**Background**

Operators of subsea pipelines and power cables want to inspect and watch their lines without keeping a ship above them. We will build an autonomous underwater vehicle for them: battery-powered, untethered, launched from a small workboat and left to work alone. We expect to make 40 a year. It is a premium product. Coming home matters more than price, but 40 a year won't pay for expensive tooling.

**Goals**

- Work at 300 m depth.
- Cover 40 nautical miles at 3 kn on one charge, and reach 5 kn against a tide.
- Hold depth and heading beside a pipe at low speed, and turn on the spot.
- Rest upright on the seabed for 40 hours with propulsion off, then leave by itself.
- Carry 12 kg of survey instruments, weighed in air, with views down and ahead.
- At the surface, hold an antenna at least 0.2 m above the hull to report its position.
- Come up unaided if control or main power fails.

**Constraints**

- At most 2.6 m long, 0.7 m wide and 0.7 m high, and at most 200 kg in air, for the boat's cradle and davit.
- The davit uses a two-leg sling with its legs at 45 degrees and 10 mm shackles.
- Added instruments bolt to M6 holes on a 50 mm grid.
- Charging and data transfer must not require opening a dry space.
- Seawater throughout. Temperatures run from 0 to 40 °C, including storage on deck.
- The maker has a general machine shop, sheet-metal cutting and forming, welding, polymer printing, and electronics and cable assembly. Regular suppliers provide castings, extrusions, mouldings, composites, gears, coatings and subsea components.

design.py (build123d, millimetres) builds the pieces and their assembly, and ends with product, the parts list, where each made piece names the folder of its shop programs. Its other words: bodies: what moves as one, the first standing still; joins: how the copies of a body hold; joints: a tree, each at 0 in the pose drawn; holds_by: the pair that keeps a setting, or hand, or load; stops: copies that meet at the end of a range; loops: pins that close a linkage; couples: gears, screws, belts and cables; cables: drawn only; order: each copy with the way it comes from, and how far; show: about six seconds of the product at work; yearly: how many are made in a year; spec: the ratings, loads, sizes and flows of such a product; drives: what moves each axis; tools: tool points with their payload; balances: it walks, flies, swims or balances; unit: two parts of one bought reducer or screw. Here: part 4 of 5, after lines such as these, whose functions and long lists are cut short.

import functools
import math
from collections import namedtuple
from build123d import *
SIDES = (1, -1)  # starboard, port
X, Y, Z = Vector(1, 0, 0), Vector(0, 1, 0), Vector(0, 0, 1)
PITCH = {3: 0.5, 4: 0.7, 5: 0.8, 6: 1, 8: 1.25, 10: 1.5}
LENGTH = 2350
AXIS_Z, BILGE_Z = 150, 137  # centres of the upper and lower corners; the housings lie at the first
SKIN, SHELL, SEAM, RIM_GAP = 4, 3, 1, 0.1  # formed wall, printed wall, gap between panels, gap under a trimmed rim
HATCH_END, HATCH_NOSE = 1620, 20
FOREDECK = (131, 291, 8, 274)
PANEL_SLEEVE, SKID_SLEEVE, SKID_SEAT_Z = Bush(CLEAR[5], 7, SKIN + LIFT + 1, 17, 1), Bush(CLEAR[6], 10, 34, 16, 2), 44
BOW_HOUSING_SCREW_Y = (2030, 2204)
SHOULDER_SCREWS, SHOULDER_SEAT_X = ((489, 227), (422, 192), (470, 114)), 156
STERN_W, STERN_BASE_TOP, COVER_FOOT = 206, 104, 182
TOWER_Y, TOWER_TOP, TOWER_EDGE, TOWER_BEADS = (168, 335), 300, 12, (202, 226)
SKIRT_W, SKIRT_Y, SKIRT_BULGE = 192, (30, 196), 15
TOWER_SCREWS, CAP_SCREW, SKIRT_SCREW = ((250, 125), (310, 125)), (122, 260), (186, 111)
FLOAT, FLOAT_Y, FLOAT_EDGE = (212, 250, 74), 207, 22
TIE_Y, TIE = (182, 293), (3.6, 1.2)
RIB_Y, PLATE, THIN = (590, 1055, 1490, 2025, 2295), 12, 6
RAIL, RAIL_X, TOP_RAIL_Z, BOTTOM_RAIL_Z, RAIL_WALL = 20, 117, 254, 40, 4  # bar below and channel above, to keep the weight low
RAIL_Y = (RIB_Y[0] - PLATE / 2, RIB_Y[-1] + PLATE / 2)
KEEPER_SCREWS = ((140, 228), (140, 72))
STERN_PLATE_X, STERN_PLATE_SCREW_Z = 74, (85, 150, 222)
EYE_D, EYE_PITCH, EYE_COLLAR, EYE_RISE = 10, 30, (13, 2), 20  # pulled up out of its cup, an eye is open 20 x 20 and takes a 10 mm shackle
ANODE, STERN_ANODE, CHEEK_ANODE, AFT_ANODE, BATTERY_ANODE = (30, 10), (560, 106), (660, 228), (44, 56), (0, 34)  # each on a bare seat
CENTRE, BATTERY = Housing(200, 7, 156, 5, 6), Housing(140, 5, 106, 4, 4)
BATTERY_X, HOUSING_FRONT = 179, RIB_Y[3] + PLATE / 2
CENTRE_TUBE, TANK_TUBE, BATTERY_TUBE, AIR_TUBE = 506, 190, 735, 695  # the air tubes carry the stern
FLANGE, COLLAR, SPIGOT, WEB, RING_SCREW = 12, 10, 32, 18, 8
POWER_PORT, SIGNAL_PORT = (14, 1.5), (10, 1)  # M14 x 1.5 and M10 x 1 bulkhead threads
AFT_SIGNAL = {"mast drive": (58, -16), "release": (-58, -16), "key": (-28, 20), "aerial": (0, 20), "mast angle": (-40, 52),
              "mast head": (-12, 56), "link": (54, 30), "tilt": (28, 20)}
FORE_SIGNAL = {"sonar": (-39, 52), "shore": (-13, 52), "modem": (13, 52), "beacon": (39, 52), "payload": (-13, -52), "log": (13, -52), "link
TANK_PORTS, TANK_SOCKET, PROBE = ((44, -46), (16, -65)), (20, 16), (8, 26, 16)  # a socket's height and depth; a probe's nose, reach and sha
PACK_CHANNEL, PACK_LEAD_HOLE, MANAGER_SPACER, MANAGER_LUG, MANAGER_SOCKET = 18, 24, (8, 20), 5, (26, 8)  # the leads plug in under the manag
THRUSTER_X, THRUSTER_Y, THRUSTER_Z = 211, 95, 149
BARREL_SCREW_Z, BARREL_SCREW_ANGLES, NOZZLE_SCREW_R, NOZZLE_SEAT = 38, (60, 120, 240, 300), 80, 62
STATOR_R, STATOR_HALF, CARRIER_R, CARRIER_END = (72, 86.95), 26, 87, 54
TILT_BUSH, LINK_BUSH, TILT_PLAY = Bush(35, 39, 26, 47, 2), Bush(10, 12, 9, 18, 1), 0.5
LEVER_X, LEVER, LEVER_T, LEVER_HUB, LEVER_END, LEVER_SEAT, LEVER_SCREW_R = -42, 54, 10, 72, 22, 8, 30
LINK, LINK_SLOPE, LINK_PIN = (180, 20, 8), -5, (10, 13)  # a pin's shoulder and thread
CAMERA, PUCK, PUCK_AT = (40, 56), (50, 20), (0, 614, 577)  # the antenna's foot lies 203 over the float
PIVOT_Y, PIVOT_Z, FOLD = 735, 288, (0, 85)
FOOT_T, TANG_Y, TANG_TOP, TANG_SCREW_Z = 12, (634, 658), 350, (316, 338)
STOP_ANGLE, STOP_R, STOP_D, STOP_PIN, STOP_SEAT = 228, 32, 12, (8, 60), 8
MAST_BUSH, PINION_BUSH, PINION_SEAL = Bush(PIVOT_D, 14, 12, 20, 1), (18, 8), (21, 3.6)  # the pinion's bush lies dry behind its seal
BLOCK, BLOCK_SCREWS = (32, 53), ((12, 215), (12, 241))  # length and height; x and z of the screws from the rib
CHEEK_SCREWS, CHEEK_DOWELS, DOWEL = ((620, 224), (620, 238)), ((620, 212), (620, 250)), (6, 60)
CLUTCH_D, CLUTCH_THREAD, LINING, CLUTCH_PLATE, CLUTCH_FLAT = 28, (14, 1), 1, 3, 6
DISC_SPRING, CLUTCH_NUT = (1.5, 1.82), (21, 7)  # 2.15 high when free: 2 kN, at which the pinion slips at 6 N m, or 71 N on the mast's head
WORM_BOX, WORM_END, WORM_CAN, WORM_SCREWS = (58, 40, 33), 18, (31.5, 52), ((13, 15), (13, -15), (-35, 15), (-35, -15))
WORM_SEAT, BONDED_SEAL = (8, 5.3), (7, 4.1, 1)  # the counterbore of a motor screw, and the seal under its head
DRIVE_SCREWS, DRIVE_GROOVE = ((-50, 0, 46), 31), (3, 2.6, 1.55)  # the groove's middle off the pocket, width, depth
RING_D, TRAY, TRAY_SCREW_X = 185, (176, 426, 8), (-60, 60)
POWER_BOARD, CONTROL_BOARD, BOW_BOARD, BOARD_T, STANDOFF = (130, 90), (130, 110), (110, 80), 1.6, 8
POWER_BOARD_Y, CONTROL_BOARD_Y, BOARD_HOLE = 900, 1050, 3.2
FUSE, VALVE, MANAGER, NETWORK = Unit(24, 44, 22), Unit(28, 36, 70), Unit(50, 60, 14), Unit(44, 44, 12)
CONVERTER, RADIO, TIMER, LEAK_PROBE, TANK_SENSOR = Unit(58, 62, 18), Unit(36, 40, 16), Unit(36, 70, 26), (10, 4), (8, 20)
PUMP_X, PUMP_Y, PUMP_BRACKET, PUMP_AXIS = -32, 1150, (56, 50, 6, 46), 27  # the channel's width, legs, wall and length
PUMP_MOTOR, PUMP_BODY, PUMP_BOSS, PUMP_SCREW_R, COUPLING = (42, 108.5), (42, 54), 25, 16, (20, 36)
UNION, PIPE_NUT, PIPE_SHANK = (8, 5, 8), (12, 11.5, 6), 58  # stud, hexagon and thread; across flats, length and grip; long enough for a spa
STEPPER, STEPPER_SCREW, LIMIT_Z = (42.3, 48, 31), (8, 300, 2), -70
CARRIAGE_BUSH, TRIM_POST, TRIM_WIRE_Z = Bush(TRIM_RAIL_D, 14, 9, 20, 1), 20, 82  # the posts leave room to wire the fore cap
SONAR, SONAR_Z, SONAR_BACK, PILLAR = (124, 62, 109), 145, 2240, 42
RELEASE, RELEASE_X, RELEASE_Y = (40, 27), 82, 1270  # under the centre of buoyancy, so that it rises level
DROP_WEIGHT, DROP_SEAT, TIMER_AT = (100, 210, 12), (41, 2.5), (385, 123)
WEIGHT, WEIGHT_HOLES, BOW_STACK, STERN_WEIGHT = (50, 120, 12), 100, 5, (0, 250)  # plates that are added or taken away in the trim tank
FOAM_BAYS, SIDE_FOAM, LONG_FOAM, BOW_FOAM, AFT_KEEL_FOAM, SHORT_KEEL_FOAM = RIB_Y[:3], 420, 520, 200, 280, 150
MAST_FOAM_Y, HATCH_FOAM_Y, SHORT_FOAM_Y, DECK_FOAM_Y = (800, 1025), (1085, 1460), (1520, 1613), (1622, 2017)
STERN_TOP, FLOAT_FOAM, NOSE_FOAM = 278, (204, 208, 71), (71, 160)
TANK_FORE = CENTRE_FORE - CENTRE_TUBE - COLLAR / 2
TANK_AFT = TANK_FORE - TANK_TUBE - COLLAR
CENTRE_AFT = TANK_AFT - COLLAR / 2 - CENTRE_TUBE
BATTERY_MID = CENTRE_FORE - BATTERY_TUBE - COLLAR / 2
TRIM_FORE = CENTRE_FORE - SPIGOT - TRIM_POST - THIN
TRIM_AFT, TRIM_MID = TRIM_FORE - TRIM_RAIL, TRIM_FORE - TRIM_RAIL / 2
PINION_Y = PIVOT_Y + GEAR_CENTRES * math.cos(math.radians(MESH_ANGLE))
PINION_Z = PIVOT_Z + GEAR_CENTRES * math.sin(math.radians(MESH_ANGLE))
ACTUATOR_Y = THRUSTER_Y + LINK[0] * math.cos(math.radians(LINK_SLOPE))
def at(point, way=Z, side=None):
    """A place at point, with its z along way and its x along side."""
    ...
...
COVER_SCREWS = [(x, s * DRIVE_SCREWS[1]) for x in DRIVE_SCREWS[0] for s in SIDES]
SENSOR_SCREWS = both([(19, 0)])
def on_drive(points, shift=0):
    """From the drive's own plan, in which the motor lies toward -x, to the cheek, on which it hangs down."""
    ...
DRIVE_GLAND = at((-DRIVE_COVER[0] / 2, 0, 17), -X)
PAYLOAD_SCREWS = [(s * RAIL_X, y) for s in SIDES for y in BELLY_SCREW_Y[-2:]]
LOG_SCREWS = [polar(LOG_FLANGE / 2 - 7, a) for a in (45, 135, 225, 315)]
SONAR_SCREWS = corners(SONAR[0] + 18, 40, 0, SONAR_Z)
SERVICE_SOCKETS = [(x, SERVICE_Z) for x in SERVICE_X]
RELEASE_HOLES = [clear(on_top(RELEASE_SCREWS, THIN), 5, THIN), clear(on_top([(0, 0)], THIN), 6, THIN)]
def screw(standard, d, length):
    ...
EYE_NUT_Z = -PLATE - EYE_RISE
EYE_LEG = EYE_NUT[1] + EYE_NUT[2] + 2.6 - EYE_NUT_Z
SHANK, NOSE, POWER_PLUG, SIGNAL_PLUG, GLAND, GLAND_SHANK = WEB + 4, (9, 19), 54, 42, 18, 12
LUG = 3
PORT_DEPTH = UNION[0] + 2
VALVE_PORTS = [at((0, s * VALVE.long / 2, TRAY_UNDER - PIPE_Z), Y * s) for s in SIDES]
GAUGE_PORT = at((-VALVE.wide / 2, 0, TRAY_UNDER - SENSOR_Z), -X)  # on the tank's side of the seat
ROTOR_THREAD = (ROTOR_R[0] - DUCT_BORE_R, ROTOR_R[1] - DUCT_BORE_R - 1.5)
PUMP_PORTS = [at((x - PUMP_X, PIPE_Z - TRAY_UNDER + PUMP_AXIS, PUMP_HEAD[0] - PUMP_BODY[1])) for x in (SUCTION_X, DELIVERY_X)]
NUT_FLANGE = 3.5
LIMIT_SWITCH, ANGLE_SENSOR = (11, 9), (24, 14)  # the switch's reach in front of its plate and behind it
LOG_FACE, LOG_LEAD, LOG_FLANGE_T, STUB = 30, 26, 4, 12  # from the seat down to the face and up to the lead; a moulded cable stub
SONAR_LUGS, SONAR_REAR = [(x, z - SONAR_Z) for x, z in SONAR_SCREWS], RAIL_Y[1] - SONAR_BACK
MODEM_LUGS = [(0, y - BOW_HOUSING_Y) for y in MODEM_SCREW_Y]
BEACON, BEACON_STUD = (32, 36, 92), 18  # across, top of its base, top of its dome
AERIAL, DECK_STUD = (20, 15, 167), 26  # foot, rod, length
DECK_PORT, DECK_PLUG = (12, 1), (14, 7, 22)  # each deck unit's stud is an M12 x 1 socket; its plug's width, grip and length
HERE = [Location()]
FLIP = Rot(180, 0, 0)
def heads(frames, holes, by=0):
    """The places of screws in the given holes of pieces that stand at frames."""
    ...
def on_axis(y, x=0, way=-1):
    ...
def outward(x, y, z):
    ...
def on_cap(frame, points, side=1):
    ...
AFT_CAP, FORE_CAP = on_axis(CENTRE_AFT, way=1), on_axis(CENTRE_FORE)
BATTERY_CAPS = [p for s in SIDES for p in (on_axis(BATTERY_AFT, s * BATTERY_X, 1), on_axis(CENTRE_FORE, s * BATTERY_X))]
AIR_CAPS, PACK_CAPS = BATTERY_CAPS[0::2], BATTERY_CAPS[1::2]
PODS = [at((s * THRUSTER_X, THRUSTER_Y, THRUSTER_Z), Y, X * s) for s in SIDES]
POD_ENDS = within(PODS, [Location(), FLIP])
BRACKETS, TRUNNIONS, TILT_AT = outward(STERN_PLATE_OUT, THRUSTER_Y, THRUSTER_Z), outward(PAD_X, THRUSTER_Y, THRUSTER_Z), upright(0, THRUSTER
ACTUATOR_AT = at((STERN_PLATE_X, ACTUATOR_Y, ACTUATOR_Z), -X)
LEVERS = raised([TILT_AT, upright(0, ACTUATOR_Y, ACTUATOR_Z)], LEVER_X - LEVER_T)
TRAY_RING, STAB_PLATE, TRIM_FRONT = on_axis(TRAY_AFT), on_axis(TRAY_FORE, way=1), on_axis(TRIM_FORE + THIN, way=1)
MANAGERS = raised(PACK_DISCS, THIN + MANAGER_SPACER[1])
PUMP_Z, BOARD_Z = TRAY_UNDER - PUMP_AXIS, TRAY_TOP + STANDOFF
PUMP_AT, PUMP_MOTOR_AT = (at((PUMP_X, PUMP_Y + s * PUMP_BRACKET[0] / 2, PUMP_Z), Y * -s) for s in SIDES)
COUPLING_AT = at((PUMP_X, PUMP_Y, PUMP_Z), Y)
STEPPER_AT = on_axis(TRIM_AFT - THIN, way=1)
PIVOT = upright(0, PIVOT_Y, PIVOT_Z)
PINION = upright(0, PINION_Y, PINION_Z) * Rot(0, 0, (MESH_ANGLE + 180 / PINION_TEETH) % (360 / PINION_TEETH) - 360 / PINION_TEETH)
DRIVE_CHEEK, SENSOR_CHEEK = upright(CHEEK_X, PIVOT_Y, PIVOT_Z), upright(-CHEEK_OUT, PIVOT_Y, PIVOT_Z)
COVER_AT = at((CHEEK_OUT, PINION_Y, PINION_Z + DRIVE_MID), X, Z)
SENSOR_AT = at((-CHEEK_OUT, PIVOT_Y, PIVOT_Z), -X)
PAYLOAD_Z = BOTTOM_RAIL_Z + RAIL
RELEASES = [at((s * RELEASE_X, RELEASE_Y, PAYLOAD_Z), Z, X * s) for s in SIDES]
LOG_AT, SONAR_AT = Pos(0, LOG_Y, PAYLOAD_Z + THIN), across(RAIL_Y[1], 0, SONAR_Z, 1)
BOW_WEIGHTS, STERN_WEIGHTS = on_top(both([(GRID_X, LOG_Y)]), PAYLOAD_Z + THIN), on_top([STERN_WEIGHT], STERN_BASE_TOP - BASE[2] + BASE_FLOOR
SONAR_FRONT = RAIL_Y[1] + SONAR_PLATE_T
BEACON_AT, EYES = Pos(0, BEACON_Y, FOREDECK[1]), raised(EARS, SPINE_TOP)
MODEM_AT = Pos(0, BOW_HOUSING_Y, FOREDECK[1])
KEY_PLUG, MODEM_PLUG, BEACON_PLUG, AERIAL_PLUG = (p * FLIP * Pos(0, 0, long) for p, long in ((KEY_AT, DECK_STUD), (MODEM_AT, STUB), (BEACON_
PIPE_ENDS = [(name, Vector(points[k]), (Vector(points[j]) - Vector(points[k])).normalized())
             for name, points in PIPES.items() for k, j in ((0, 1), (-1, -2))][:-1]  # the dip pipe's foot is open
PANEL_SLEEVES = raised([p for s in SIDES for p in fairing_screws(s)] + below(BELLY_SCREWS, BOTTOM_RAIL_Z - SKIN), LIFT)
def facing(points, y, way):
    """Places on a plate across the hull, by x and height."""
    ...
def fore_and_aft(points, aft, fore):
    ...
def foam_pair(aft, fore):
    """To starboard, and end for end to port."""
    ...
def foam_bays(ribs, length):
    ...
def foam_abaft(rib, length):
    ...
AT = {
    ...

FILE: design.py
    "Mast pinion": raised([PINION], PINION_START), "Friction washer": [PINION * Pos(0, 0, z - LINING) for z in (CLUTCH_FACE, PINION_START)],
    "Clutch plate": raised([PINION], CLUTCH_BACK), "Disc spring": within(raised([PINION], CLUTCH_BACK - DISC_SPRING[1]), [Location(), FLIP]),
    "Clutch nut": [PINION * Pos(0, 0, CLUTCH_BACK - 2 * DISC_SPRING[1] - k * CLUTCH_NUT[1]) * FLIP for k in range(2)],
    "Stop pin": [DRIVE_CHEEK * Pos(*STOP_AT, STOP_SEAT - STOP_PIN[1])], "Stop sleeve": [PIVOT * Pos(*STOP_AT, FOOT_T / 2)],
    "Bonded seal": within([DRIVE_CHEEK], below(on_drive(WORM_SCREWS), WORM_SEAT[1])),
    "Mast motor": [at((CHEEK_OUT, PINION_Y, PINION_Z), -X, Z)], "Mast motor shaft": [PINION * Pos(0, 0, CHEEK_OUT) * FLIP],
    "Drive cover": [COVER_AT], "Cover seal": raised([COVER_AT], DRIVE_GROOVE[2] / 2), "Drive gland": [COVER_AT * DRIVE_GLAND],
    "Angle sensor": [SENSOR_AT], "Pivot magnet": raised([PIVOT], 1 - CHEEK_OUT),
    "Camera": [SNOUT_AT], "Antenna": [Pos(PUCK_AT)], "Insert": HEAD_INSERTS + HOUSING_INSERTS,
    # Payload and fittings
    "Payload plate": [Pos(0, 0, PAYLOAD_Z)], "Doppler log": [LOG_AT], "Sonar plate": [across(SONAR_FRONT)], "Sonar": [SONAR_AT],
    "Pillar": facing(both(KEEPER_SCREWS), SONAR_FRONT, 1), "Modem": [MODEM_AT],
    "Service socket": facing(SERVICE_SOCKETS, SONAR_FRONT, 1), "Service cap": facing(SERVICE_SOCKETS, SONAR_FRONT, 1), "Service nut": facing(SERVICE_SOCKETS, RAIL_Y[1], -1),
    "Beacon base": [BEACON_AT], "Beacon dome": [BEACON_AT], "Beacon lamp": [BEACON_AT],
    "Deck nut": [BEACON_AT * FLIP * Pos(0, 0, SKIN + 0.05), *(p * FLIP * Pos(0, 0, DECK_PAD) for p in (KEY_AT, AERIAL_AT))],
    "Key switch": [KEY_AT], "Key": [KEY_AT], "Aerial": [AERIAL_AT], "Deck plug": [KEY_PLUG, MODEM_PLUG, BEACON_PLUG], "Aerial plug": [AERIAL_PLUG],
    "Release plate": RELEASES, "Release magnet": RELEASES, "Drop weight": raised(RELEASES, DROP_SEAT[1] - RELEASE[1] - DROP_WEIGHT[2]),
    "Release timer": [at((-STERN_PLATE_X, *TIMER_AT), X, Z)],
    "Anode": [*heads([TILT_AT], TILT_TUBE_HOLES[2]), *outward(-STERN_PLATE_X, *STERN_ANODE), at((-CHEEK_OUT, *CHEEK_ANODE), -X),
              *on_cap(AFT_CAP, [AFT_ANODE], -1), *on_cap(FORE_CAP, [(0, 0)]), *(on_cap(p, [BATTERY_ANODE])[0] for p in BATTERY_CAPS)],
    "Trim weight": within(BOW_WEIGHTS, [Pos(0, 0, k * WEIGHT[2]) for k in range(BOW_STACK)]) + STERN_WEIGHTS,
    "Mast foam": foam_pair(*MAST_FOAM_Y), "Hatch foam": foam_pair(*HATCH_FOAM_Y), "Deck foam": foam_pair(*DECK_FOAM_Y),
    "Bow foam": foam_abaft(RIB_Y[4], BOW_FOAM), "Tail foam": [upright(-STERN_PLATE_X)],
    "Side foam": foam_bays(FOAM_BAYS[:2], SIDE_FOAM), "Long side foam": foam_bays(FOAM_BAYS[2:], LONG_FOAM), "Bilge foam": foam_bays(FOAM_BAYS, SIDE_FOAM),
    "Short deck foam": foam_pair(*SHORT_FOAM_Y), "Keel foam": foam_bays(FOAM_BAYS[2:], LONG_FOAM),
    "Aft keel foam": foam_abaft(RIB_Y[1], AFT_KEEL_FOAM), "Short keel foam": foam_bays(RIB_Y[1:2], SHORT_KEEL_FOAM) + foam_abaft(RIB_Y[2], SHORT_KEEL_FOAM),
    "Nose foam": within(foam_pair(RAIL_Y[1] - NOSE_FOAM[1], RAIL_Y[1]), [Pos(BATTERY_X, AXIS_Z)]),
    "Stern foam": [upright(-STERN_PLATE_X)], "Float foam": [across(FLOAT_Y + FLOAT_FOAM[1] / 2, 0, TOWER_TOP)],
    # Skin
    **dict.fromkeys(("Starboard fairing", "Port fairing", "Hatch", "Foredeck", "Bow deck", "Bow cover", "Bow housing", "Starboard shoulder", "Port shoulder",
                     "Aft deck", "Stern tower", "Stern cap", "Stern skirt"), HERE),
    "Belly panel": [Pos(0, 0, BOTTOM_RAIL_Z - SKIN)], "Float shell": [Pos(0, FLOAT_Y, TOWER_TOP)], "Float tie": [Pos(0, y) for y in TIE_Y],
    "Panel sleeve": PANEL_SLEEVES, "Eye cup": EYES, "Eye bolt": EYES, "Eye nut": within(EYES, below(EYE_LEGS, EYE_NUT_Z))}

CAP, BUTTON, SUNK, SET, ROD = "ISO4762", "ISO7380", "ISO10642", "ISO4026", "ROD"
PACK_ROD, CARRIAGE_ROD = 700, 172
SCREWS = {  # standard, thread, length, places; all A4, set with conductive paste in bare threads and on bare seats, which bonds the aluminium to its anodes
    "Rail screw": (SUNK, 6, 30, heads(AT["Bottom rail"], BOTTOM_RAIL_HOLES[0], -0.1)),
    "Top rail screw": (CAP, 6, 14, heads(AT["Top rail"], TOP_RAIL_HOLES[0])),
    "Frame screw": (CAP, 6, 25, facing(STERN_PLATE_SCREWS, RIB_Y[0] + PLATE / 2, 1) + facing(both(BLOCK_SCREWS), RAIL_Y[0], -1)),
    "Cheek screw": (CAP, 6, 25, side_screws(CHEEK_SCREWS, CHEEK_OUT)),
    "Keeper screw": (CAP, 5, 16, facing(both(KEEPER_HOLES), HOUSING_FRONT + THIN, 1)),
    "Skid screw": (CAP, 6, 45, raised(AT["Skid sleeve"], SKID_SLEEVE.thick)),

    "Spine screw": (SUNK, 6, 30, heads(AT["Lifting spine"], SPINE_HOLES[0], -0.1)),
    "Cup screw": (BUTTON, 5, 12, heads(EYES, EYE_CUP_HOLES[0])),
    "Base screw": (SUNK, 6, 55, heads(AT["Stern base"], BASE_HOLES[0], -0.1)),
    "Centre ring screw": (SUNK, CENTRE.screw, 12, heads(AT["Centre tube"], tube_holes(CENTRE, CENTRE_TUBE)[0], -0.3) + heads(AT["Tank tube"], tube_holes(CENTRE, TANK_TUBE)[0], -0.3)),
    "Battery ring screw": (SUNK, BATTERY.screw, 10, heads(AT["Battery tube"], tube_holes(BATTERY, BATTERY_TUBE)[0], -0.3)
                           + heads(AT["Air tube"], tube_holes(BATTERY, AIR_TUBE)[0], -0.3)),
    "Pack rod": (ROD, 5, PACK_ROD, within(PACK_CAPS, on_top(PACK_RODS, CAP_FLOOR + PACK_ROD - 8))),
    "Manager screw": (CAP, 4, 30, within(MANAGERS, on_top(unit_screws(MANAGER), MANAGER_LUG))),
    "Unit screw": (CAP, 4, 8, within(AT["Network switch"], on_top(unit_screws(NETWORK), LUG))),
    "Tray unit screw": (CAP, 4, 10, on_top(UPPER_UNIT_SCREWS, TRAY_TOP + LUG) + below(LOWER_UNIT_SCREWS[:-2], TRAY_UNDER - LUG)),
    "Tray screw": (CAP, 4, 16, within([TRAY_RING, STAB_PLATE], on_top([(x, 0) for x in TRAY_SCREW_X], THIN))),
    "Tray cap screw": (CAP, 4, 14, within([AFT_CAP, FORE_CAP * Pos(0, 0, TRIM_POST)], on_top(TRAY_SCREWS, SPIGOT + THIN))),
    "Board screw": (CAP, 3, 6, raised(AT["Standoff"], STANDOFF + BOARD_T)),
    "Pump bracket screw": (CAP, 4, 12, below(LOWER_UNIT_SCREWS[-2:], TRAY_UNDER - PUMP_BRACKET[2]) + within([PUMP_MOTOR_AT], on_top(PUMP_SCREWS, PUMP_BRACKET[2]))),
    "Pump screw": (CAP, 4, 60, within([PUMP_AT], below(PUMP_SCREWS, -PUMP_BODY[1]))),
    "Coupling screw": (SET, 4, 6, heads([COUPLING_AT], COUPLING_HOLES[0], -1)),
    "Trim rail screw": (CAP, 6, 16, fore_and_aft(TRIM_RAILS, TRIM_AFT - THIN, TRIM_FORE + THIN)),
    "Carriage rod": (ROD, 5, CARRIAGE_ROD, within([on_axis(TRIM_MID - CARRIAGE_ROD / 2)], on_top(TRIM_RODS, 0))),
    "Stepper screw": (CAP, 3, 10, within([STEPPER_AT], on_top(STEPPER_SCREWS, THIN))),
    "Lead nut screw": (CAP, 3, 8, within(AT["Lead nut"], on_top(NUT_SCREWS, NUT_FLANGE))),
    "Pod screw": (BUTTON, 5, 25, heads(BRACKETS, POD_HOLES[0])),
    "Thruster bolt": (SUNK, 6, 25, heads(TRUNNIONS, TRUNNION_HOLES[0], -1)),
    "Trunnion screw": (SUNK, 5, 12, heads([TILT_AT], TILT_TUBE_HOLES[0], -0.7)),
    "Lever screw": (CAP, 5, 18, heads(LEVERS, LEVER_HOLES[0])),
    "Actuator screw": (SUNK, 5, 20, within([ACTUATOR_AT], below(ACTUATOR_SCREWS, 0.1 - PLATE))),
    "Barrel screw": (SUNK, 4, 14, [p for pod in PODS for p in heads([pod], BARREL_HOLES[0], -1.5) + heads([pod], BARREL_HOLES[1], -0.1)]),
    "Nozzle screw": (CAP, 4, 16, within(POD_ENDS, on_top(NOZZLE_SCREWS, NOZZLE_SEAT))),
    "Blade screw": (SUNK, 4, 8, within(PODS, BLADE_SCREWS)),
    "Sector screw": (SUNK, 5, 20, heads(AT["Mast sector"], SECTOR_HOLES[1], -0.1)),
    "Pivot screw": (SET, 5, 10, heads(AT["Mast foot"], FOOT_HOLES[1])),
    "Mast motor screw": (CAP, 4, 12, raised(AT["Bonded seal"], BONDED_SEAL[2])),
    "Cover screw": (CAP, 4, 50, within([COVER_AT], on_top(COVER_SCREWS, DRIVE_COVER[2]))),
    "Sensor screw": (CAP, 4, 10, within([SENSOR_AT], on_top(SENSOR_SCREWS, LUG))),
    "Tang screw": (CAP, 5, 25, TANG_SCREWS), "Head screw": (CAP, 4, 70, HEAD_SCREWS),
    "Payload screw": (CAP, 5, 14, on_top(PAYLOAD_SCREWS, PAYLOAD_Z + THIN)),
    "Log screw": (CAP, 5, 10, within([LOG_AT], on_top(LOG_SCREWS, LOG_FLANGE_T))),
    "Sonar screw": (CAP, 5, 10, facing(SONAR_SCREWS, SONAR_FRONT, 1)),
    "Release screw": (CAP, 5, 16, heads(RELEASES, RELEASE_HOLES[0])),
    "Timer screw": (CAP, 4, 12, within(AT["Release timer"], on_top(unit_screws(TIMER), LUG))),
    "Anode screw": (CAP, 5, 16, raised(AT["Anode"], ANODE[1])),
    "Bow weight screw": (CAP, 6, 70, within(BOW_WEIGHTS, on_top(WEIGHT_SCREWS, BOW_STACK * WEIGHT[2]))),
    "Stern weight screw": (CAP, 6, 18, within(STERN_WEIGHTS, on_top(WEIGHT_SCREWS, WEIGHT[2]))),
    "Magnet screw": (CAP, 6, 14, heads(RELEASES, RELEASE_HOLES[1])),
    "Panel screw": (BUTTON, 5, 14, raised(PANEL_SLEEVES, PANEL_SLEEVE.thick)), "Bow screw": (BUTTON, 5, 12, BOW_SCREWS),
    "Deck screw": (BUTTON, 4, 12, deck_screws(DECK_SCREW_Y) + below([(0, y) for y in (*BOW_HOUSING_SCREW_Y, *MODEM_SCREW_Y)], FOREDECK[1] - SKIN - 0.01)),
    "Shoulder screw": (CAP, 5, 80, side_screws(SHOULDER_SCREWS, SHOULDER_SEAT_X)),
    "Cover side screw": (BUTTON, 5, 25, side_screws([*TOWER_SCREWS, CAP_SCREW], STERN_W / 2)),
    "Skirt screw": (BUTTON, 5, 20, side_screws([SKIRT_SCREW], SKIRT_W / 2))}
AT.update({name: row[3] for name, row in SCREWS.items()})


def put(piece, name):
    return [place * piece for place in AT[name]]


def screws(name):
    return put(screw(*SCREWS[name][:3]), name)


# ======== Materials and ratings

ALU, STEEL, ACETAL, NYLON, FOAM = "aluminium 6061-T6", "stainless steel 316", "acetal (POM)", "PA12", "foam"
NAVY, SLATE, BLACK, ANODISED = "#18202f plastic", "#262f47 plastic", "#12151c plastic", "black anodised"
MADE = [  # material, finish, pieces
    (ALU, ANODISED, ["Aft rib", "Rib", "Top rail", "Bottom rail", "Keeper", "Stern plate", "Stern base", "Pod bracket", "Bearing carrier", "Drive cheek",
                     "Sensor cheek", "Cheek block", "Drive cover", "Payload plate", "Sonar plate", "Release plate", "Eye cup", "Thruster barrel", "Trunnion",
                     "Tilt tube", "Tilt lever", "Tilt link", "Lifting rib", "Lifting spine", "Panel sleeve", "Skid sleeve"]),
    (ALU, "dark grey anodised", ["Aft cap", "Fore cap", "Bulkhead", "Battery cap", "Battery coupler", "Centre tube", "Tank tube", "Battery tube", "Air tube"]),
    (ALU, "aluminium", ["Pack disc", "Tray deck", "Tray ring", "Stab plate", "Pump bracket", "Trim end plate", "Carriage plate", "Heat shoe"]),
    (STEEL, "stainless steel", ["Pump coupling", "Trim rail", "Pivot shaft", "Pinion shaft", "Clutch plate", "Mast foot", "Mast sector", *PIPES]),
    ("stainless steel 304", "stainless steel", ["Shoe spring"]),
    ("phosphor bronze", "bronze", ["Mast pinion"]), ("mild steel S235", "nickel", ["Drop weight"]), ("mild steel S235", "dark grey paint", ["Trim weight"]),
    ("phenolic laminate", "brown plastic", ["Centre liner", "Battery liner"]),
    (ACETAL, BLACK, ["Nozzle ring", "Bearing ring"]), ("HDPE", "#8d9298 plastic", ["Starboard skid", "Port skid"]),
    ("ASA", NAVY, ["Starboard fairing", "Port fairing", "Foredeck", "Bow deck", "Bow cover", "Belly panel"]), ("ASA", SLATE, ["Hatch"]),
    (NYLON, NAVY, ["Bow housing", "Starboard shoulder", "Port shoulder", "Aft deck", "Stern tower", "Stern cap", "Float shell"]),
    (NYLON, BLACK, ["Stern skirt", "Mast body", "Mast face"]), (NYLON, "#14308c plastic", ["Starboard propeller", "Port propeller"]),
    ("rubber EPDM", "black rubber", ["Trim stop", "Stop sleeve", "Cable grommet", "Pack grommet"]),
    (FOAM, "#2a2c30 plastic", ["Mast foam", "Hatch foam", "Short deck foam", "Deck foam", "Bow foam", "Nose foam", "Side foam", "Long side foam", "Bilge foam",
                               "Keel foam", "Aft keel foam", "Short keel foam", "Tail foam", "Stern foam", "Float foam"]),
    ("FR4", "green plastic", ["Power board", "Control board", "Bow board"])]


def thread(male, d, places, start, end, pitch=None):
    """Threads along the -z of places."""
    point = lambda p, depth: [round(v, 3) for v in (p * Pos(0, 0, -depth)).position]
    return [{"male": male, "d": d, "pitch": pitch or PITCH[d], "from": point(p, start), "to": point(p, end)} for p in places]


def stud(port, long):
    return thread(True, port[0], HERE, 0, long, port[1])


def locking(male, port):
    return thread(male, port[0] + 2, HERE, -NOSE[1], -NOSE[0], 1)


def bought(name, material, finish, grams, threads=None, **more):
    return {"bought": name, "material": material, "finish": finish, "grams": grams, **({"threads": threads} if threads else {}), **more}


def stainless(name, grams, threads=None):
    return bought(name, STEEL, "stainless steel", grams, threads)


def a4(name):
    return {"bought": name, "material": STEEL, "finish": "stainless steel"}


def cased(name, grams, finish="dark grey paint", threads=None):
    return bought(name, "aluminium", finish, grams, threads)


def moulded(name, grams, finish="black plastic", threads=None):
    return bought(name, "polyurethane", finish, grams, threads)


def female(places, depth):
    return thread(False, SIGNAL_PORT[0], places, 0, depth, SIGNAL_PORT[1])


def plain_bush(size, grams, grade, material):
    return bought(f"flanged plain bush {size.bore} x {size.d} x {size.long}, flange {size.flange}, {grade}", material, "dark grey plastic", grams)


DRY_BUSH, WET_BUSH = ("plastic", "filled pa6 with solid lubricant"), ("underwater grade, water uptake under 0.1%", "filled PPS with solid lubricant")
ACTUATOR = "subsea rotary actuator 24 V 2 A, 25 N m, 40 N m peak, 10 rpm, with absolute encoder and CAN driver"
RIM_MOTOR = "frameless rim motor 174 x 52, bore 130, potted, 50 V 30 A, 6 N m, 2100 rpm; the rotor's solid end ring tapped by its maker"
WORM_MOTOR, GEAR_MOTOR = "self-locking worm gear motor 24 V 0.6 A, 10 rpm, 3.5 N m", "42 mm planetary gear motor 24 V 2.8 A, 420 rpm, 0.8 N m"
SCREW_MOTOR, SEA_PUMP = "NEMA 17 stepper 2 A with lead screw Tr8 x 2 x 300 and nut, 260 N", "seawater piston pump 1 cm3, 40 bar, with check valves, ports M10 x 1"
STROBE, KEY_SWITCH = "subsea strobe beacon 12 V 2 W with standby cell, 32 x 92, M12", "subsea magnetic key switch, two poles, 60 V 0.5 A, M12"
CELLS = "lithium-ion module 14S6P, 50 V 21 Ah 30 A, with protection and thermistors"
BOUGHT = {
    "Centre seal": {"bought": "ORING 177.4x3.53"}, "Battery seal": {"bought": "ORING 123.4x3.53"},  # ISO 3601 sizes 262 and 249
    "Pinion seal": bought("spring-energised PTFE rotary shaft seal 16 x 21 x 3.6, 150 bar", "PTFE", "dark grey plastic", 0.9),
    "Cover seal": bought("O-ring NBR, 107 bore, 2 cord", "rubber NBR", "black rubber", 1.4),
    "Power socket": stainless("subsea bulkhead socket M14 x 1.5, 6 pole, 300 V 60 A", 62, stud(POWER_PORT, SHANK) + locking(True, POWER_PORT)),
    "Signal socket": stainless("subsea bulkhead socket M10 x 1, 8 pole, 5 A", 30, stud(SIGNAL_PORT, SHANK) + locking(True, SIGNAL_PORT)),
    "Power plug": moulded("subsea keyed plug with locking sleeve, 6 pole, 300 V 60 A", 40, threads=locking(False, POWER_PORT)),
    "Signal plug": moulded("subsea keyed plug with locking sleeve, 8 pole, 5 A", 18, threads=locking(False, SIGNAL_PORT)),  # the payload's is a blank
    "Coax socket": stainless("subsea coaxial bulkhead socket M10 x 1, 50 ohm", 30, stud(SIGNAL_PORT, SHANK) + locking(True, SIGNAL_PORT)),
    "Coax plug": moulded("subsea coaxial plug with locking sleeve, 50 ohm", 18, threads=locking(False, SIGNAL_PORT)),
    "Deck plug": moulded("subsea keyed plug M12 x 1, 8 pole, 2 A", 8, threads=thread(False, DECK_PORT[0], HERE, 0, DECK_PLUG[1], DECK_PORT[1])),
    "Aerial plug": moulded("subsea coaxial plug M12 x 1, 50 ohm", 8, threads=thread(False, DECK_PORT[0], HERE, 0, DECK_PLUG[1], DECK_PORT[1])),
    "Service socket": stainless("subsea panel socket M14 x 1.5 with moulded lead, 6 pole, 300 V 60 A", 62, stud(POWER_PORT, SHANK) + locking(True, POWER_PORT)),
    "Service cap": moulded("subsea blanking cap with locking sleeve", 18, threads=locking(False, POWER_PORT)),
    "Vent": stainless("vent and pressure relief valve M10 x 1", 20, stud(SIGNAL_PORT, 12)),
    "Sea fitting": stainless("long through-hull tube fitting M10 x 1 with strainer, 6 mm tube", 46, stud(SIGNAL_PORT, PIPE_SHANK)),
    "Tank fitting": stainless("blind-mate fluid coupling, valved socket with two seals, long shank M10 x 1, 6 mm tube, 100 bar", 42, stud(SIGNAL_PORT, PIPE_SHANK)),
    "Pipe union": stainless("straight stud union ISO 8434-1 LL, 6 mm tube, stud M10 x 1 with seal, 100 bar", 13,
                            stud(SIGNAL_PORT, UNION[0]) + thread(True, SIGNAL_PORT[0], HERE, -UNION[1] - UNION[2], -UNION[1], SIGNAL_PORT[1])),
    "Pipe nut": stainless("union nut M10 x 1 with cutting ring, ISO 8434-1 LL, 6 mm tube, 100 bar", 6, female(below([(0, 0)], -PIPE_NUT[2]), PIPE_NUT[2] + 1.5)),
    "Tank probe": stainless("blind-mate fluid coupling, valved probe that floats 1 mm, M10 x 1, 6 mm tube, 100 bar", 26, stud(SIGNAL_PORT, PROBE[2])),
    "Tank sensor": stainless("absolute pressure sensor 0 to 4 bar, proof 40 bar, M10 x 1, 5 V", 28, stud(SIGNAL_PORT, TANK_SENSOR[0])),
    "Leak probe": moulded("leak probe with sponge tip, 5 V", 1), "Guide pin": a4("ISO2338 8x60"), "Cheek dowel": a4("ISO2338 6x60"),
    "Tank plug": stainless("hexagon plug M10 x 1 with O-ring", 18, stud(SIGNAL_PORT, 12)),
    "Drive gland": stainless("subsea cable penetrator M10 x 1, 5 mm cable", 24, stud(SIGNAL_PORT, 12)),
    "Depth sensor": stainless("depth sensor 0 to 40 bar, M10 x 1, 5 V", 30, stud(SIGNAL_PORT, SHANK)),
    "Battery module": bought(CELLS + ", 122 x 216", "steel and plastic", "#2f62b5 plastic", 4300),
    "Trim module": bought(CELLS + ", management unit and 15 A fuse, 157 x 144", "steel and plastic", "#2f62b5 plastic", 4400),
    "Manager spacer": bought("aluminium round spacer M4 x 20, plain, outside 8", "aluminium", "aluminium", 1.9),
    "Battery manager": cased("battery management unit 14S, 60 A, CAN, with leak input", 90), "Computer": cased("fanless mission computer 12 V 25 W", 480),
    "Inertial unit": cased("inertial navigation unit 5 V 1 W", 60, "orange paint"), "Thruster driver": cased("sensorless motor driver 100 V 50 A, CAN", 240),
    "Contactor": moulded("dc contactor 100 V 100 A with precharge, coil 24 V", 190), "Fuse": moulded("fuse block 80 V, one 80 A and two 15 A fuses", 55),
    "Converter": cased("dc converter 36 to 75 V in (100 V surge), 24 V 500 W out, with remote on", 220), "Radio": cased("radio modem 900 MHz, 12 V 4 W", 45),
    "Flood valve": stainless("solenoid valve, normally closed, 1.5 mm orifice, ports and gauge port M10 x 1, 24 V 8 W, 40 bar", 300,
                             female([*VALVE_PORTS, GAUGE_PORT], PORT_DEPTH)),
    "Network switch": cased("embedded Ethernet switch, 8 ports, 12 V 2 W, 44 x 44 x 12", 35),
    "Pump motor": bought(GEAR_MOTOR, "steel and zinc", "steel", 630, thread(False, 4, on_top(PUMP_SCREWS, 0), 0, 8)),
    "Pump motor shaft": bought(GEAR_MOTOR, "steel C45", "steel", 11.8), "Pump": stainless(SEA_PUMP, 520, female(PUMP_PORTS, PORT_DEPTH)), "Pump shaft": stainless(SEA_PUMP, 12),
    "Stepper": bought(SCREW_MOTOR, "laminated steel", "black paint", 364, thread(False, 3, on_top(STEPPER_SCREWS, 0), 0, 4.5)),
    "Lead screw": stainless(SCREW_MOTOR, 99, thread(True, 8, HERE, -STEPPER_SCREW[1], -3, STEPPER_SCREW[2])),
    "Lead nut": bought(SCREW_MOTOR, "brass", "brass", 14, thread(False, 8, HERE, -5, 10, STEPPER_SCREW[2])),
    "Limit switch": stainless("inductive proximity switch M8 x 1, 24 V, factor 1, 6 mm on aluminium", 9, thread(True, 8, HERE, -sum(LIMIT_SWITCH) - THIN, 0, 1)),
    "Limit nut": a4("ISO4035 M8x1"), "Deck nut": a4("ISO4035 M12x1"), "Pack nut": a4("ISO7040 M5"), "Carriage nut": a4("ISO7040 M5"),
    "Clutch nut": a4("ISO4035 M14x1"), "Service nut": a4("ISO4035 M14x1.5"), "Spine nut": a4("ISO7040 M6"), "Eye nut": a4("ISO7040 M10"),
    "Carriage bush": plain_bush(CARRIAGE_BUSH, 0.8, *DRY_BUSH), "Mast bush": plain_bush(MAST_BUSH, 1.1, *WET_BUSH),
    "Tilt bush": plain_bush(TILT_BUSH, 11.8, *WET_BUSH), "Link bush": plain_bush(LINK_BUSH, 0.8, *WET_BUSH),
    "Pinion bush": bought("plain bush 16 x 18 x 8, plastic", DRY_BUSH[1], "dark grey plastic", 0.6),
    "Thrust washer": bought("PTFE washer 16.2 x 28 x 1", "PTFE", "white plastic", 0.8),
    "Pivot spacer": bought("acetal spacer 12.2 x 20 x 4", ACETAL, "white plastic", 1.1),
    "Friction washer": bought("friction washer 14.2 x 28 x 1, for wet running", "phenolic laminate", "brown plastic", 0.6),
    "Disc spring": bought("disc spring DIN 2093 A, 28 x 14.2 x 1.5, stainless", "stainless spring steel 301", "stainless steel", 5.4),
    "Link pin": stainless("shoulder screw 10 x 10, M8, ISO 7379, A4", 22, stud((8, PITCH[8]), LINK_PIN[1])),
    "Tilt actuator": cased(ACTUATOR, 950, ANODISED, thread(False, 5, below(ACTUATOR_SCREWS), 0, 10)),
    "Tilt actuator output": cased(ACTUATOR, 180, ANODISED, thread(False, 5, on_top(LEVER_SCREWS, 0), 0, LEVER_SEAT)),
    "Thrust ring": bought("silicon carbide thrust ring 122 x 142 x 4 with 12 two-way tapered lands, water-lubricated", "ceramic", "dark grey plastic", 50),
    "Thrust runner": bought("lapped silicon carbide ring 130 x 142 x 3", "ceramic", "dark grey plastic", 24),
    "Trim post": stainless("male-female hexagon standoff M4 x 20 + 8, 7 across flats, A4", 6.6, thread(True, 4, HERE, 0, 8) + thread(False, 4, HERE, -TRIM_POST, 10 - TRIM_POST)),
    "Standoff": bought("brass hexagon spacer M3 x 8, stud 6", "brass", "brass", 1.78,
                       thread(True, 3, HERE, 0, 6) + thread(False, 3, HERE, -STANDOFF, 6 - STANDOFF)),
    "Pillar": stainless("male-female hexagon standoff M5 x 42 + 12, 10 across flats, A4", 29, thread(True, 5, HERE, 0, 12) + thread(False, 5, HERE, -PILLAR, 12 - PILLAR)),
    "Stator": bought(RIM_MOTOR, "copper and laminated steel", "black plastic", 1900),
    "Rotor": bought(RIM_MOTOR, "magnets in a stainless sleeve", "stainless steel", 1100, thread(False, 4, BLADE_SCREWS, *ROTOR_THREAD)),
    "Mast motor": bought(WORM_MOTOR, "zinc alloy", "zinc alloy", 390, thread(False, 4, on_top(WORM_SCREWS, 0), 0, 6)),
    "Mast motor shaft": bought(WORM_MOTOR, "steel", "steel", 18.7),
    "Stop pin": stainless("half-length grooved pin ISO 8745, 8 x 60, stainless", 24), "Ring pin": stainless("grooved pin ISO 8740, 3 x 10, stainless", 0.5),
    "Shoe pin": stainless("grooved pin ISO 8740, 3 x 24, stainless", 1.3),
    "Bonded seal": stainless("bonded seal M4, 4.1 x 7 x 1, stainless and NBR", 0.15),
    "Pivot magnet": bought("disc magnet 6 x 3, SmCo5, magnetised diametrically", "samarium cobalt", "steel", 0.7), "Insert": {"bought": "INSERT M4x8"},
    "Angle sensor": moulded("potted absolute angle sensor 5 V, 12 bit", 18), "Camera": cased("subsea network camera 12 V 3 W with a second port, 40 x 56", 140, "black paint"),
    "Antenna": moulded("potted satellite modem with GNSS receiver, wireless link and antennas, 12 V 3 W, 50 x 20", 65),
    "Doppler log": cased("Doppler velocity log 600 kHz, 24 V 8 W, 110 x 70", 1500, "black paint"),
    "Sonar": cased("forward multibeam sonar 24 V 25 W, 124 x 62 x 109", 1450, "black paint", thread(False, 5, on_top(SONAR_LUGS, 0), 0, 10)),
    "Modem": moulded("acoustic modem and hydrophone 24 V 20 W", 420, threads=thread(False, 4, below(MODEM_LUGS), 0, 9) + stud(DECK_PORT, STUB)),
    "Beacon base": cased(STROBE, 80, "black paint", stud(DECK_PORT, BEACON_STUD)),
    "Beacon dome": bought(STROBE, "polycarbonate", "clear", 17), "Beacon lamp": bought(STROBE, "FR4", "yellow plastic", 6),
    "Key switch": moulded(KEY_SWITCH, 12, "#d02030 plastic", stud(DECK_PORT, DECK_STUD)), "Key": moulded(KEY_SWITCH, 4),
    "Aerial": moulded("overmoulded rod antenna 900 MHz, 167 long, M12", 60, threads=stud(DECK_PORT, DECK_STUD)),
    "Release magnet": stainless("subsea release magnet 24 V 8 W, holds 300 N without current, 40 x 27", 230, thread(False, 6, HERE, 0, 10)),
    "Release timer": moulded("subsea release timer with its own primary cell, arming and watchdog inputs, water contact and depth switch, two 24 V pulse outputs", 130),
    "Anode": bought("zinc anode 30 x 10", "zinc", "zinc", 48),
    "Float tie": bought("two cable ties 3.6 x 370, nylon, 180 N, end to end", "pa66", "#3a4152 plastic", 3, flexible=True),
    "Eye bolt": stainless("forged duplex U-bolt M10 with collars, 20 inside, legs 46, 500 kg at any angle", 88,
                          thread(True, EYE_D, on_top(EYE_LEGS, 0), -EYE_NUT_Z - 2, EYE_LEG))}


# ======== Order of assembly

def zone(x=None, y=None, z=None):
    return lambda p: all(not limits or min(limits) < v < max(limits) for limits, v in zip((x, y, z), p))


def side(s):
    return zone(x=(0, 999 * s))


def copies(*names, where=zone()):
    return [f"{name}-{k + 1}" for name in names for k, p in enumerate(AT[name]) if where(p.position)]


def lay(names, way, travel, where=zone()):
    """One step for the copies of the named pieces."""
    return [{"put": copies(*names.split(", "), where=where), "from": list(way), "travel": travel}]


def fit(name, where=zone(), travel=None, sign=1):
    """Steps that bring each copy in along its own z."""
    ways = {}
    for k, p in enumerate(AT[name]):
        if where(p.position):
            ways.setdefault(tuple(round(sign * v, 4) + 0 for v in Plane(p).z_dir), []).append(f"{name}-{k + 1}")
    return [{"put": names, "from": list(way), "travel": travel or SCREWS[name][2] + 2} for way, names in ways.items()]


def singly(steps):
    return [{**step, "put": [name]} for step in steps for name in step["put"]]


def first(name, where=zone()):
    return [{"put": copies(*name.split(", "), where=where)}]


def group(name, steps, way, travel):
    return [{"group": name, "steps": steps}, {"put": ["@" + name], "from": list(way), "travel": travel}]


def seals(name, where):
    return [{"put": copies(name, where=where), "in_place": "opened"}]  # O-rings are stretched over their spigots


def anodes(where):
    return fit("Anode", where, 5) + fit("Anode screw", where)


AT_PODS, AT_ACTUATOR = zone(y=(0, THRUSTER_Y + LEVER)), zone(y=(ACTUATOR_Y - LEVER, ACTUATOR_Y + LEVER))


def thruster_steps(s):
    hand, here = ("starboard" if s > 0 else "port"), side(s)
    motor = first("Stator, Rotor", here) + fit("Thrust runner", here, 5) + lay(f"{hand.title()} propeller", Y, 90) + fit("Blade screw", here)
    steps = first("Thruster barrel", here) + group(f"{hand} motor", motor, Y, 100)
    ends = [(k + 1, Y * way) for k, way in zip((1 - s, 2 - s), SIDES)]
    for k, way in ends:
        steps += group(f"carrier {k}", [{"put": [f"Bearing carrier-{k}"]}, {"put": [f"Bearing ring-{k}"], "from": list(-way), "travel": 25},
                                         {"put": [f"Ring pin-{2 * k - 1}", f"Ring pin-{2 * k}"], "from": list(way), "travel": 12},
                                         {"put": [f"Thrust ring-{k}"], "from": list(-way), "travel": 25}], way, 30)
    steps += fit("Barrel screw", here) + fit("Nozzle ring", here, 10) + fit("Nozzle screw", here, 32) + lay("Trunnion", X * -s, 10, here) + fit("Thruster bolt", here)
    return group(f"{hand} thruster", steps, X * s, 80)


def stern_steps():
    crank = first("Tilt actuator, Tilt actuator output") + lay("Tilt lever", -X, 8, AT_ACTUATOR) + fit("Lever screw", AT_ACTUATOR)
    carried = (group("actuator", crank, -X, 6) + fit("Actuator screw"), fit("Release timer", travel=5) + fit("Timer screw"))
    steps = []
    for s, hand, more in zip(SIDES, ("starboard", "port"), carried):
        here = zone((s * 50, s * 110), (0, RIB_Y[0]))
        one = first("Stern plate", side(s)) + lay("Pod bracket", X * s, 10, here) + fit("Pod screw", here) + fit("Tilt bush", here, 28) + anodes(here)
        steps += group(f"{hand} stern", one + more, -Y, 20)
    shaft = first("Tilt tube") + lay("Tilt lever", -X, 35, AT_PODS) + fit("Lever screw", AT_PODS, 40) + anodes(AT_PODS)
    steps += fit("Frame screw", zone(y=(RIB_Y[0], LENGTH))) + group("tilt shaft", shaft, -Y, 100) + thruster_steps(1) + thruster_steps(-1) + fit("Trunnion screw")
    return steps + group("tilt link", first("Tilt link") + fit("Link bush", travel=10), -Z, 40) + fit("Link pin", travel=25)

def mast_steps():
    slip_on = lambda *names: singly([{"put": names, "from": list(-X), "travel": 52}])
    pinion = first("Pinion shaft") + lay("Thrust washer", X, 14) + slip_on("Friction washer-1", "Mast pinion-1")
    clutch = slip_on("Friction washer-2", *copies("Clutch plate", "Disc spring", "Clutch nut"))
    face = first("Mast face") + fit("Insert", zone(y=(0, PIVOT_Y)), 10) + lay("Camera", Y, 60)
    mast = (first("Mast foot") + lay("Mast sector", X, 5) + fit("Sector screw") + lay("Pivot shaft", -X, 50) + fit("Pivot screw") + lay("Pivot magnet", -X, 5)
            + lay("Pivot spacer", X, 18) + lay("Mast body", Z, 55) + fit("Tang screw", travel=40) + lay("Antenna", Y, 60) + group("mast face", face, Y, 60)
            + fit("Head screw", travel=80))
    cheek = first("Sensor cheek") + fit("Mast bush", side(-1), 14) + lay("Angle sensor", -X, 5) + fit("Sensor screw") + anodes(zone(y=(RIB_Y[0], PIVOT_Y)))
    steps = (first("Drive cheek") + fit("Mast bush", side(1), 14) + lay("Pinion bush", X, 10) + lay("Pinion seal", -X, 6) + lay("Stop pin", -X, 14)
             + lay("Stop sleeve", -X, 50) + group("pinion", pinion, -X, 25) + lay("Mast motor, Mast motor shaft", X, 18) + fit("Bonded seal", travel=8)
             + fit("Mast motor screw") + group("cover", first("Drive cover") + fit("Drive gland", travel=14) + lay("Cover seal", -X, 4), X, 40) + fit("Cover screw")
             + group("cheek block", first("Cheek block") + lay("Cheek dowel", X, 55), -X, 12) + group("mast", mast, -X, 70) + clutch
             + group("sensor cheek", cheek, -X, 15) + fit("Cheek screw"))
    return group("mast drive", steps, Z, 170)


def port_steps(where, *names):
    return [step for name in names for step in fit(name, where, SHANK + 2)]


PIPE_NUTS = [(name, nut, way) for (name, _, way), nut in zip(PIPE_ENDS, copies("Pipe nut"))]


def pipe_steps(name, way):
    """The nuts are slid on and their rings set on the bench; then the pipe is stabbed into its union."""
    nuts = [{"put": [nut], "from": list(-inward), "travel": PIPE_NUT[1] + 1} for owner, nut, inward in PIPE_NUTS if owner == name]
    return group(name.lower(), first(name) + nuts, way, PIPE_NUT[2] + 2)


def battery_steps(s):
    hand, x = ("starboard" if s > 0 else "port"), (s * 100, s * 300)
    joint = zone(x, (BATTERY_MID - 40, BATTERY_MID + 40))
    steps = first("Battery coupler", side(s)) + seals("Battery seal", joint)
    for end, way, far in (("fore", Y, LENGTH), ("aft", -Y, 0)):  # the lead is plugged into the manager before the air tube goes over it
        here, half = (zone(x, (BATTERY_MID + clear_by * way.Y, far)) for clear_by in (40, 0))
        pack = first("Battery cap", here) + seals("Battery seal", here) + port_steps(here, "Power socket", "Vent") + anodes(here) + fit("Pack rod", here, 12)
        pack += [{"put": [name], "from": list(-way), "travel": PACK_ROD} for name in copies("Battery module", where=here)]
        pack += fit("Pack disc", here, 20) + fit("Pack grommet", here, 8) + fit("Pack nut", here, 20) + fit("Leak probe", here, 5)
        pack += fit("Manager spacer", here, 5) + fit("Battery manager", half, 10) + fit("Manager screw", half)
        steps += lay("Air tube, Battery tube", way, 40, here) + group(f"{hand} {end} end", pack, way, BATTERY_TUBE)
    return group(f"{hand} battery", steps + fit("Battery ring screw", side(s)), Y, 1800)


def centre_steps():
    aft, fore = zone((-100, 100), (700, 1270)), zone((-100, 100), (1550, 2100))
    pump_set = (first("Pump bracket") + lay("Pump motor, Pump motor shaft", -Y, 25) + fit("Pump bracket screw", zone(z=(0, TRAY_UNDER - 10)))
                + lay("Pump coupling", Y, 50) + lay("Pump, Pump shaft", Y, 25) + fit("Pump screw") + fit("Coupling screw"))
    tray = first("Tray deck") + fit("Shoe spring", travel=12) + fit("Heat shoe", travel=14) + lay("Shoe pin", Z, 26)
    tray += group("pump set", pump_set, -Z, 5) + fit("Pump bracket screw", zone(z=(TRAY_UNDER - 10, TRAY_TOP)))
    for name in ("Thruster driver", "Contactor", "Fuse", "Converter", "Flood valve", "Computer", "Inertial unit", "Radio"):
        tray += fit(name, travel=5)
    tray += fit("Tray unit screw") + fit("Standoff", aft, 8) + lay("Power board, Control board", Z, 5) + fit("Board screw", aft) + fit("Tank sensor", travel=10)
    tray += fit("Pipe union", travel=10) + pipe_steps("Delivery pipe", -Y) + pipe_steps("Flood pipe", -Y) + pipe_steps("Suction pipe", -Y) + pipe_steps("Tank pipe", Y)
    tray += fit("Tray ring", travel=5) + group("stab plate", first("Stab plate") + fit("Tank probe", travel=18), Y, 15) + fit("Tray screw") + fit("Leak probe", aft, 5)
    aft_end = (first("Aft cap") + seals("Centre seal", aft) + port_steps(aft, "Power socket", "Signal socket", "Coax socket", "Vent") + anodes(aft)
               + fit("Sea fitting", travel=PIPE_SHANK + 2) + group("tray", tray, Y, 45) + fit("Tray cap screw", aft))
    back, front = zone(y=(TRIM_AFT - 20, TRIM_MID)), zone(y=(TRIM_MID, LENGTH))
    carriage = first("Trim module")
    for k, way in ((1, -Y), (2, Y)):
        carriage += [{"put": [f"Carriage plate-{k}"], "from": list(way), "travel": 5}]
    carriage += fit("Carriage bush", travel=10) + fit("Carriage rod") + fit("Carriage nut", travel=10) + lay("Trim rail", Y, 300)
    carriage += lay("Trim stop", -Y, 16, back) + lay("Trim stop", Y, 16, front)
    drive = first("Trim end plate", back) + lay("Stepper, Lead screw", -Y, 310) + fit("Stepper screw")
    carriage += fit("Lead nut", travel=12) + fit("Lead nut screw") + group("trim drive", drive, -Y, 310) + lay("Trim end plate", Y, 5, front) + fit("Trim rail screw")
    carriage += fit("Limit switch", travel=22) + fit("Limit nut", travel=9) + fit("Leak probe", fore, 5)
    carriage += fit("Standoff", fore, 8) + fit("Bow board", travel=5) + fit("Board screw", fore)
    fore_end = (first("Fore cap") + seals("Centre seal", fore) + port_steps(fore, "Power socket", "Signal socket", "Vent", "Depth sensor") + anodes(fore)
                + fit("Network switch", travel=30) + fit("Unit screw") + fit("Trim post", travel=10) + group("trim slide", carriage, -Y, 40) + singly(fit("Tray cap screw", fore)))
    steps = first("Tank tube")
    fittings = (fit("Tank fitting", travel=PIPE_SHANK + 2) + port_steps(zone(), "Guide pin") + pipe_steps("Dip pipe", Y), fit("Tank plug", travel=14))
    for end, way, y, more in zip(("aft", "fore"), (-Y, Y), (TANK_AFT, TANK_FORE), fittings):
        here = zone(y=(y - 35, y + 35))
        steps += group(f"{end} bulkhead", first("Bulkhead", here) + seals("Centre seal", here) + more, way, 115)
    steps += lay("Centre tube", -Y, 40, aft) + lay("Centre tube", Y, 40, fore) + group("aft end", aft_end, -Y, 505) + group("fore end", fore_end, Y, 510)
    return group("centre housing", steps + fit("Centre ring screw"), Y, 1600)


def assembly_steps():
    stern, bow = zone(y=(0, RIB_Y[0])), zone(y=(HATCH_END, LENGTH))
    steps = first("Bottom rail") + lay("Aft rib, Lifting rib, Rib", Z, 25) + fit("Rail screw") + lay("Top rail", Z, 25) + fit("Top rail screw", travel=32)
    steps += lay("Centre liner, Battery liner, Cable grommet", Y, 15)
    side_foam = copies("Side foam", "Long side foam", "Bow foam")
    steps += [{"put": side_foam[k::2], "from": list(X * s), "travel": 160} for k, s in enumerate(SIDES)]
    for s, hand in zip(SIDES, ("starboard", "port")):
        steps += group(f"{hand} release", first("Release plate", side(s)) + lay("Release magnet", -Z, 5, side(s)) + fit("Magnet screw", side(s)), Z, 30)
    steps += fit("Release screw") + stern_steps()
    steps += centre_steps() + battery_steps(1) + battery_steps(-1) + lay("Keeper", Y, 20)
    steps += singly(fit("Keeper screw") + fit("Power plug", travel=12) + fit("Signal plug", travel=70) + fit("Coax plug", travel=70))
    steps += mast_steps() + fit("Frame screw", stern)
    steps += lay("Payload plate", Z, 20) + fit("Payload screw") + lay("Doppler log", Z, 250) + fit("Log screw")
    nose = (first("Sonar plate") + fit("Service socket", travel=24) + fit("Service nut", travel=22) + fit("Service cap", travel=12) + lay("Sonar", -Y, 50)
            + fit("Sonar screw") + lay("Nose foam", -Y, 5))
    steps += group("sonar", nose, Y, 190) + fit("Pillar", travel=14)
    steps += group("base", first("Stern base") + lay("Trim weight", Z, 45, stern) + fit("Stern weight screw", travel=50), -Z, 10) + fit("Base screw")
    steps += singly(lay("Trim weight", Z, 30, bow)) + fit("Bow weight screw")
    steps += lay("Spine nut", Y, 14) + lay("Mast foam, Hatch foam, Short deck foam, Deck foam, Tail foam, Stern foam", Z, 120)
    steps += lay("Bilge foam, Keel foam, Aft keel foam, Short keel foam", -Z, 90)
    steps += group("spine", first("Lifting spine") + lay("Eye bolt", Z, 50) + fit("Eye nut", travel=16), Z, 55) + fit("Spine screw")
    steps += lay("Belly panel", -Z, 10) + lay("Starboard fairing", X, 140) + lay("Port fairing", -X, 140) + lay("Bow cover", Y, 40) + fit("Bow screw")
    steps += fit("Panel sleeve", travel=6) + fit("Panel screw")
    deck = (first("Bow deck") + lay("Modem", Z, 15) + group("bow housing", first("Bow housing") + fit("Insert", bow, 10), Z, 40) + fit("Deck screw", zone((-9, 9)))
            + lay("Beacon base, Beacon dome, Beacon lamp", Z, 16) + fit("Deck nut", bow, 16) + fit("Deck plug", bow, 9))
    steps += group("bow deck", deck, Z, 50) + lay("Foredeck", Z, 50) + fit("Deck screw", zone(z=(0, FOREDECK[3])))
    deck = (first("Aft deck") + lay("Key switch, Key", Z, 40) + fit("Aerial", travel=28) + fit("Deck nut", stern, 16) + fit("Deck plug", stern, 9)
            + fit("Aerial plug", travel=9))
    steps += [{"group": "aft deck", "steps": deck}, {"put": ["@aft deck"], "path": [[0, 0, 140], [0, -40, 0], [0, 0, 150]]}]
    steps += lay("Starboard shoulder", X, 200) + lay("Port shoulder", -X, 200) + fit("Shoulder screw") + lay("Starboard skid, Port skid", -Z, 10)
    steps += fit("Skid sleeve", travel=46) + fit("Skid screw", travel=58)
    steps += lay("Stern skirt", -Y, 200) + fit("Skirt screw") + lay("Stern tower", Z, 200) + lay("Stern cap", -Y, 170) + fit("Cover side screw")
    steps += group("float", first("Float shell") + lay("Float foam", -Z, 62), Z, 10) + [{"put": copies("Float tie"), "in_place": "tied"}]
    steps += [{"put": ["Hatch-1"], "path": [[0, 0, 32], [0, 160, 0], [0, 0, 40]]}] + lay("Eye cup", Z, 25) + fit("Cup screw", travel=25)
    return steps + lay("Drop weight", -Z, 15)


def joined(a, b, how, pairs=None):
    return [[f"{a}-{i}", f"{b}-{j}", how] for i, j in pairs or [(k + 1, k + 1) for k in range(len(AT[a]))]]


def rib_joins(name, stations, how="glue"):
    """Each copy is joined to the rib at its station."""
    return [[copy, copies("Aft rib", "Lifting rib", "Rib")[k], how] for copy, k in zip(copies(name), stations)]


JOINS = [*rib_joins("Centre liner", (1, 2, 3)), *rib_joins("Battery liner", 2 * (0, 1, 2, 3)),
         *rib_joins("Side foam", (0, 0, 1, 1)), *rib_joins("Long side foam", (2, 2)),
         *rib_joins("Bilge foam", (0, 0, 1, 1, 2, 2)), *rib_joins("Bow foam", (4, 4)), *rib_joins("Keel foam", (2, 2)),
         *rib_joins("Aft keel foam", (1, 1)), *rib_joins("Short keel foam", (1, 1, 2, 2)),
         *joined("Nose foam", "Sonar plate", "glue", [(1, 1), (2, 1)]),
         *[[name, f"Top rail-{k % 2 + 1}", "glue"] for k, name in enumerate(copies("Mast foam", "Hatch foam", "Short deck foam", "Deck foam"))],
         *rib_joins("Cable grommet", (1, 1, 2, 2, 3, 3), "press"), *joined("Pack grommet", "Pack disc", "press"),
         *joined("Shoe pin", "Heat shoe", "press", [(1, 1), (2, 1), (3, 2), (4, 2)]),
         *[[nut, f"{name}-1", "crimp"] for name, nut, _ in PIPE_NUTS],  # the cutting ring bites into the pipe
         *[[name, f"Bearing carrier-{k // 2 + 1}", "press"] for k, name in enumerate(copies("Ring pin"))],
         ["Stern foam-1", "Stern plate-1", "glue"], ["Tail foam-1", "Stern plate-1", "glue"], ["Float foam-1", "Float shell-1", "glue"],
         *[[tie, "Float shell-1", "tie"] for tie in copies("Float tie")],
         *joined("Stator", "Thruster barrel", "glue"), *joined("Bearing ring", "Bearing carrier", "press"),
         *joined("Carriage bush", "Carriage plate", "press", [(1, 1), (2, 1), (3, 2), (4, 2)]),
         *joined("Trim stop", "Trim end plate", "glue", [(1, 1), (2, 1), (3, 2), (4, 2)]),
         ["Mast bush-1", "Drive cheek-1", "press"], ["Mast bush-2", "Sensor cheek-1", "press"], ["Mast bush-3", "Sensor cheek-1", "press"],
         ["Stop pin-1", "Drive cheek-1", "press"], ["Stop sleeve-1", "Stop pin-1", "glue"], ["Pivot magnet-1", "Pivot shaft-1", "glue"],
         ["Camera-1", "Mast face-1", "glue"], ["Antenna-1", "Mast body-1", "glue"],
         ["Beacon dome-1", "Beacon base-1", "glue"], ["Beacon lamp-1", "Beacon base-1", "glue"],  # it comes potted as one unit
         *joined("Insert", "Mast face", "press", [(1, 1), (2, 1)]), *joined("Insert", "Bow housing", "press", [(3, 1), (4, 1)]),  # set in hot
         *joined("Thrust runner", "Rotor", "glue", [(1, 1), (2, 1), (3, 2), (4, 2)]),
         *joined("Tilt bush", "Pod bracket", "press"), *joined("Link bush", "Tilt link", "press", [(1, 1), (2, 1)]),
         *joined("Cheek dowel", "Cheek block", "press", [(1, 1), (2, 1)]), *joined("Guide pin", "Bulkhead", "press"),
         *joined("Pinion bush", "Drive cheek", "press"), *joined("Pinion seal", "Drive cheek", "press"),
         *[[probe, seat, "glue"] for probe, seat in zip(copies("Leak probe"), ("Tray ring-1", "Trim end plate-2", *copies("Pack disc")))],
         *joined("Drop weight", "Release magnet", "magnet")]



BEND = 3.5  # radius, in diameters


def run(d, corner_points, body="hull"):
    """Points and directions along straight legs that are joined by bends."""
    points = [Vector(p) for p in corner_points]
    ways = [(b - a).normalized() for a, b in zip(points, points[1:])]
    through = [(points[0], ways[0])]
    for p, u, v in zip(points[1:], ways, ways[1:]):
        half = math.radians(u.get_angle(v)) / 2
        leg, sag = BEND * d * math.tan(half), BEND * d * (1 / math.cos(half) - 1)
        through += [(p - u * leg, u), *[(p + (v - u).normalized() * sag, (u + v).normalized())] * (half > 0.4), (p + v * leg, v)]
    through.append((points[-1], ways[-1]))
    through = [b for a, b in zip([None, *through], through) if a is None or (b[0] - a[0]).length > 0.5]
    return [[body, [round(v, 2) for v in p], [round(v, 3) for v in way]] for p, way in through]


def cable(d, *points, finish="black rubber"):
    return {"d": d, "finish": finish, "through": run(d, points)}


def lead_in(place, y, first_bend):
    """A port's end and the point in line with it at which the cable first bends."""
    return port(place, y), port(place, first_bend)


AFT_FACE, FORE_FACE = CENTRE_AFT - FLANGE, HOUSING_FRONT
AFT_INSIDE, FORE_INSIDE = AFT_FACE + SHANK, FORE_FACE - SHANK
BOARD_TOP = BOARD_Z + BOARD_T
POWER_PLUGS = {"mast drive": (40, -38), "tilt": (16, -38), "bow": (-20, -38), "release": (-40, -38), "control": (-46, 38), "pump": (-30, 38),
               "valve": (-12, 38), "computer": (8, 38), "supply": (30, 38), "coil": (46, 38)}
CONTROL_PLUGS = {"power": (-46, -47), "port driver": (-24, -47), "leak": (-6, -47), "starboard driver": (24, -47), "mast angle": (46, -47),
                 "computer": (-24, 47), "tank": (4, 47), "inertial": (44, 47)}
BOW_PLUGS = {"beacon": (-38, 33), "switch": (-26, 33), "modem": (-13, 33), "aft limit": (1, 33), "stepper": (17, 33), "sonar": (38, 33), "supply": (47, 0),
             "leak": (-30, -33), "log": (-13, -33), "fore limit": (1, -33), "payload": (15, -33), "depth": (36, -33), "battery": (-49, 10)}  # its x points to port


def rise(board_y, place, z):
    return (place[0], board_y + place[1], BOARD_TOP), (place[0], board_y + place[1], z)


def from_power(name, z=180):
    return rise(POWER_BOARD_Y, POWER_PLUGS[name], z)


def from_control(name, z=180):
    return rise(CONTROL_BOARD_Y, CONTROL_PLUGS[name], z)


def down_slot(name, z):
    """From the power board down through the deck."""
    return *from_power(name), (POWER_PLUGS[name][0], WIRE_SLOT_Y, 180), (POWER_PLUGS[name][0], WIRE_SLOT_Y, z)


def aft_plug(name, first_bend):
    return lead_in(AFT_SIGNAL[name], AFT_FACE - SIGNAL_PLUG, first_bend)


def fore_plug(name, first_bend):
    return lead_in(FORE_SIGNAL[name], FORE_FACE + SIGNAL_PLUG, first_bend)


def into(place, end, straight):
    """The last bend before a part that stands at place, and the end on it."""
    return (place * Pos(0, 0, end + straight)).position, (place * Pos(0, 0, end)).position


def thruster_lead(s, place):
    """Through the trunnion and out of the tilt tube's window, with a bight that pays out as the pods tilt."""
    x, _, z = port(place, 0)
    window = (x, THRUSTER_Y + 32, THRUSTER_Z)
    turning = run(9, [(s * (THRUSTER_X - STATOR_R[1]), THRUSTER_Y, THRUSTER_Z), (x, THRUSTER_Y, THRUSTER_Z), window], "pods")
    fixed = run(9, [window, (x, 159, THRUSTER_Z), (x, 159, 84), (x, 330, 84), (x, 400, z), port(place, AFT_FACE - POWER_PLUG)])
    return {"d": 9, "finish": "black rubber", "through": turning + fixed[2:]}
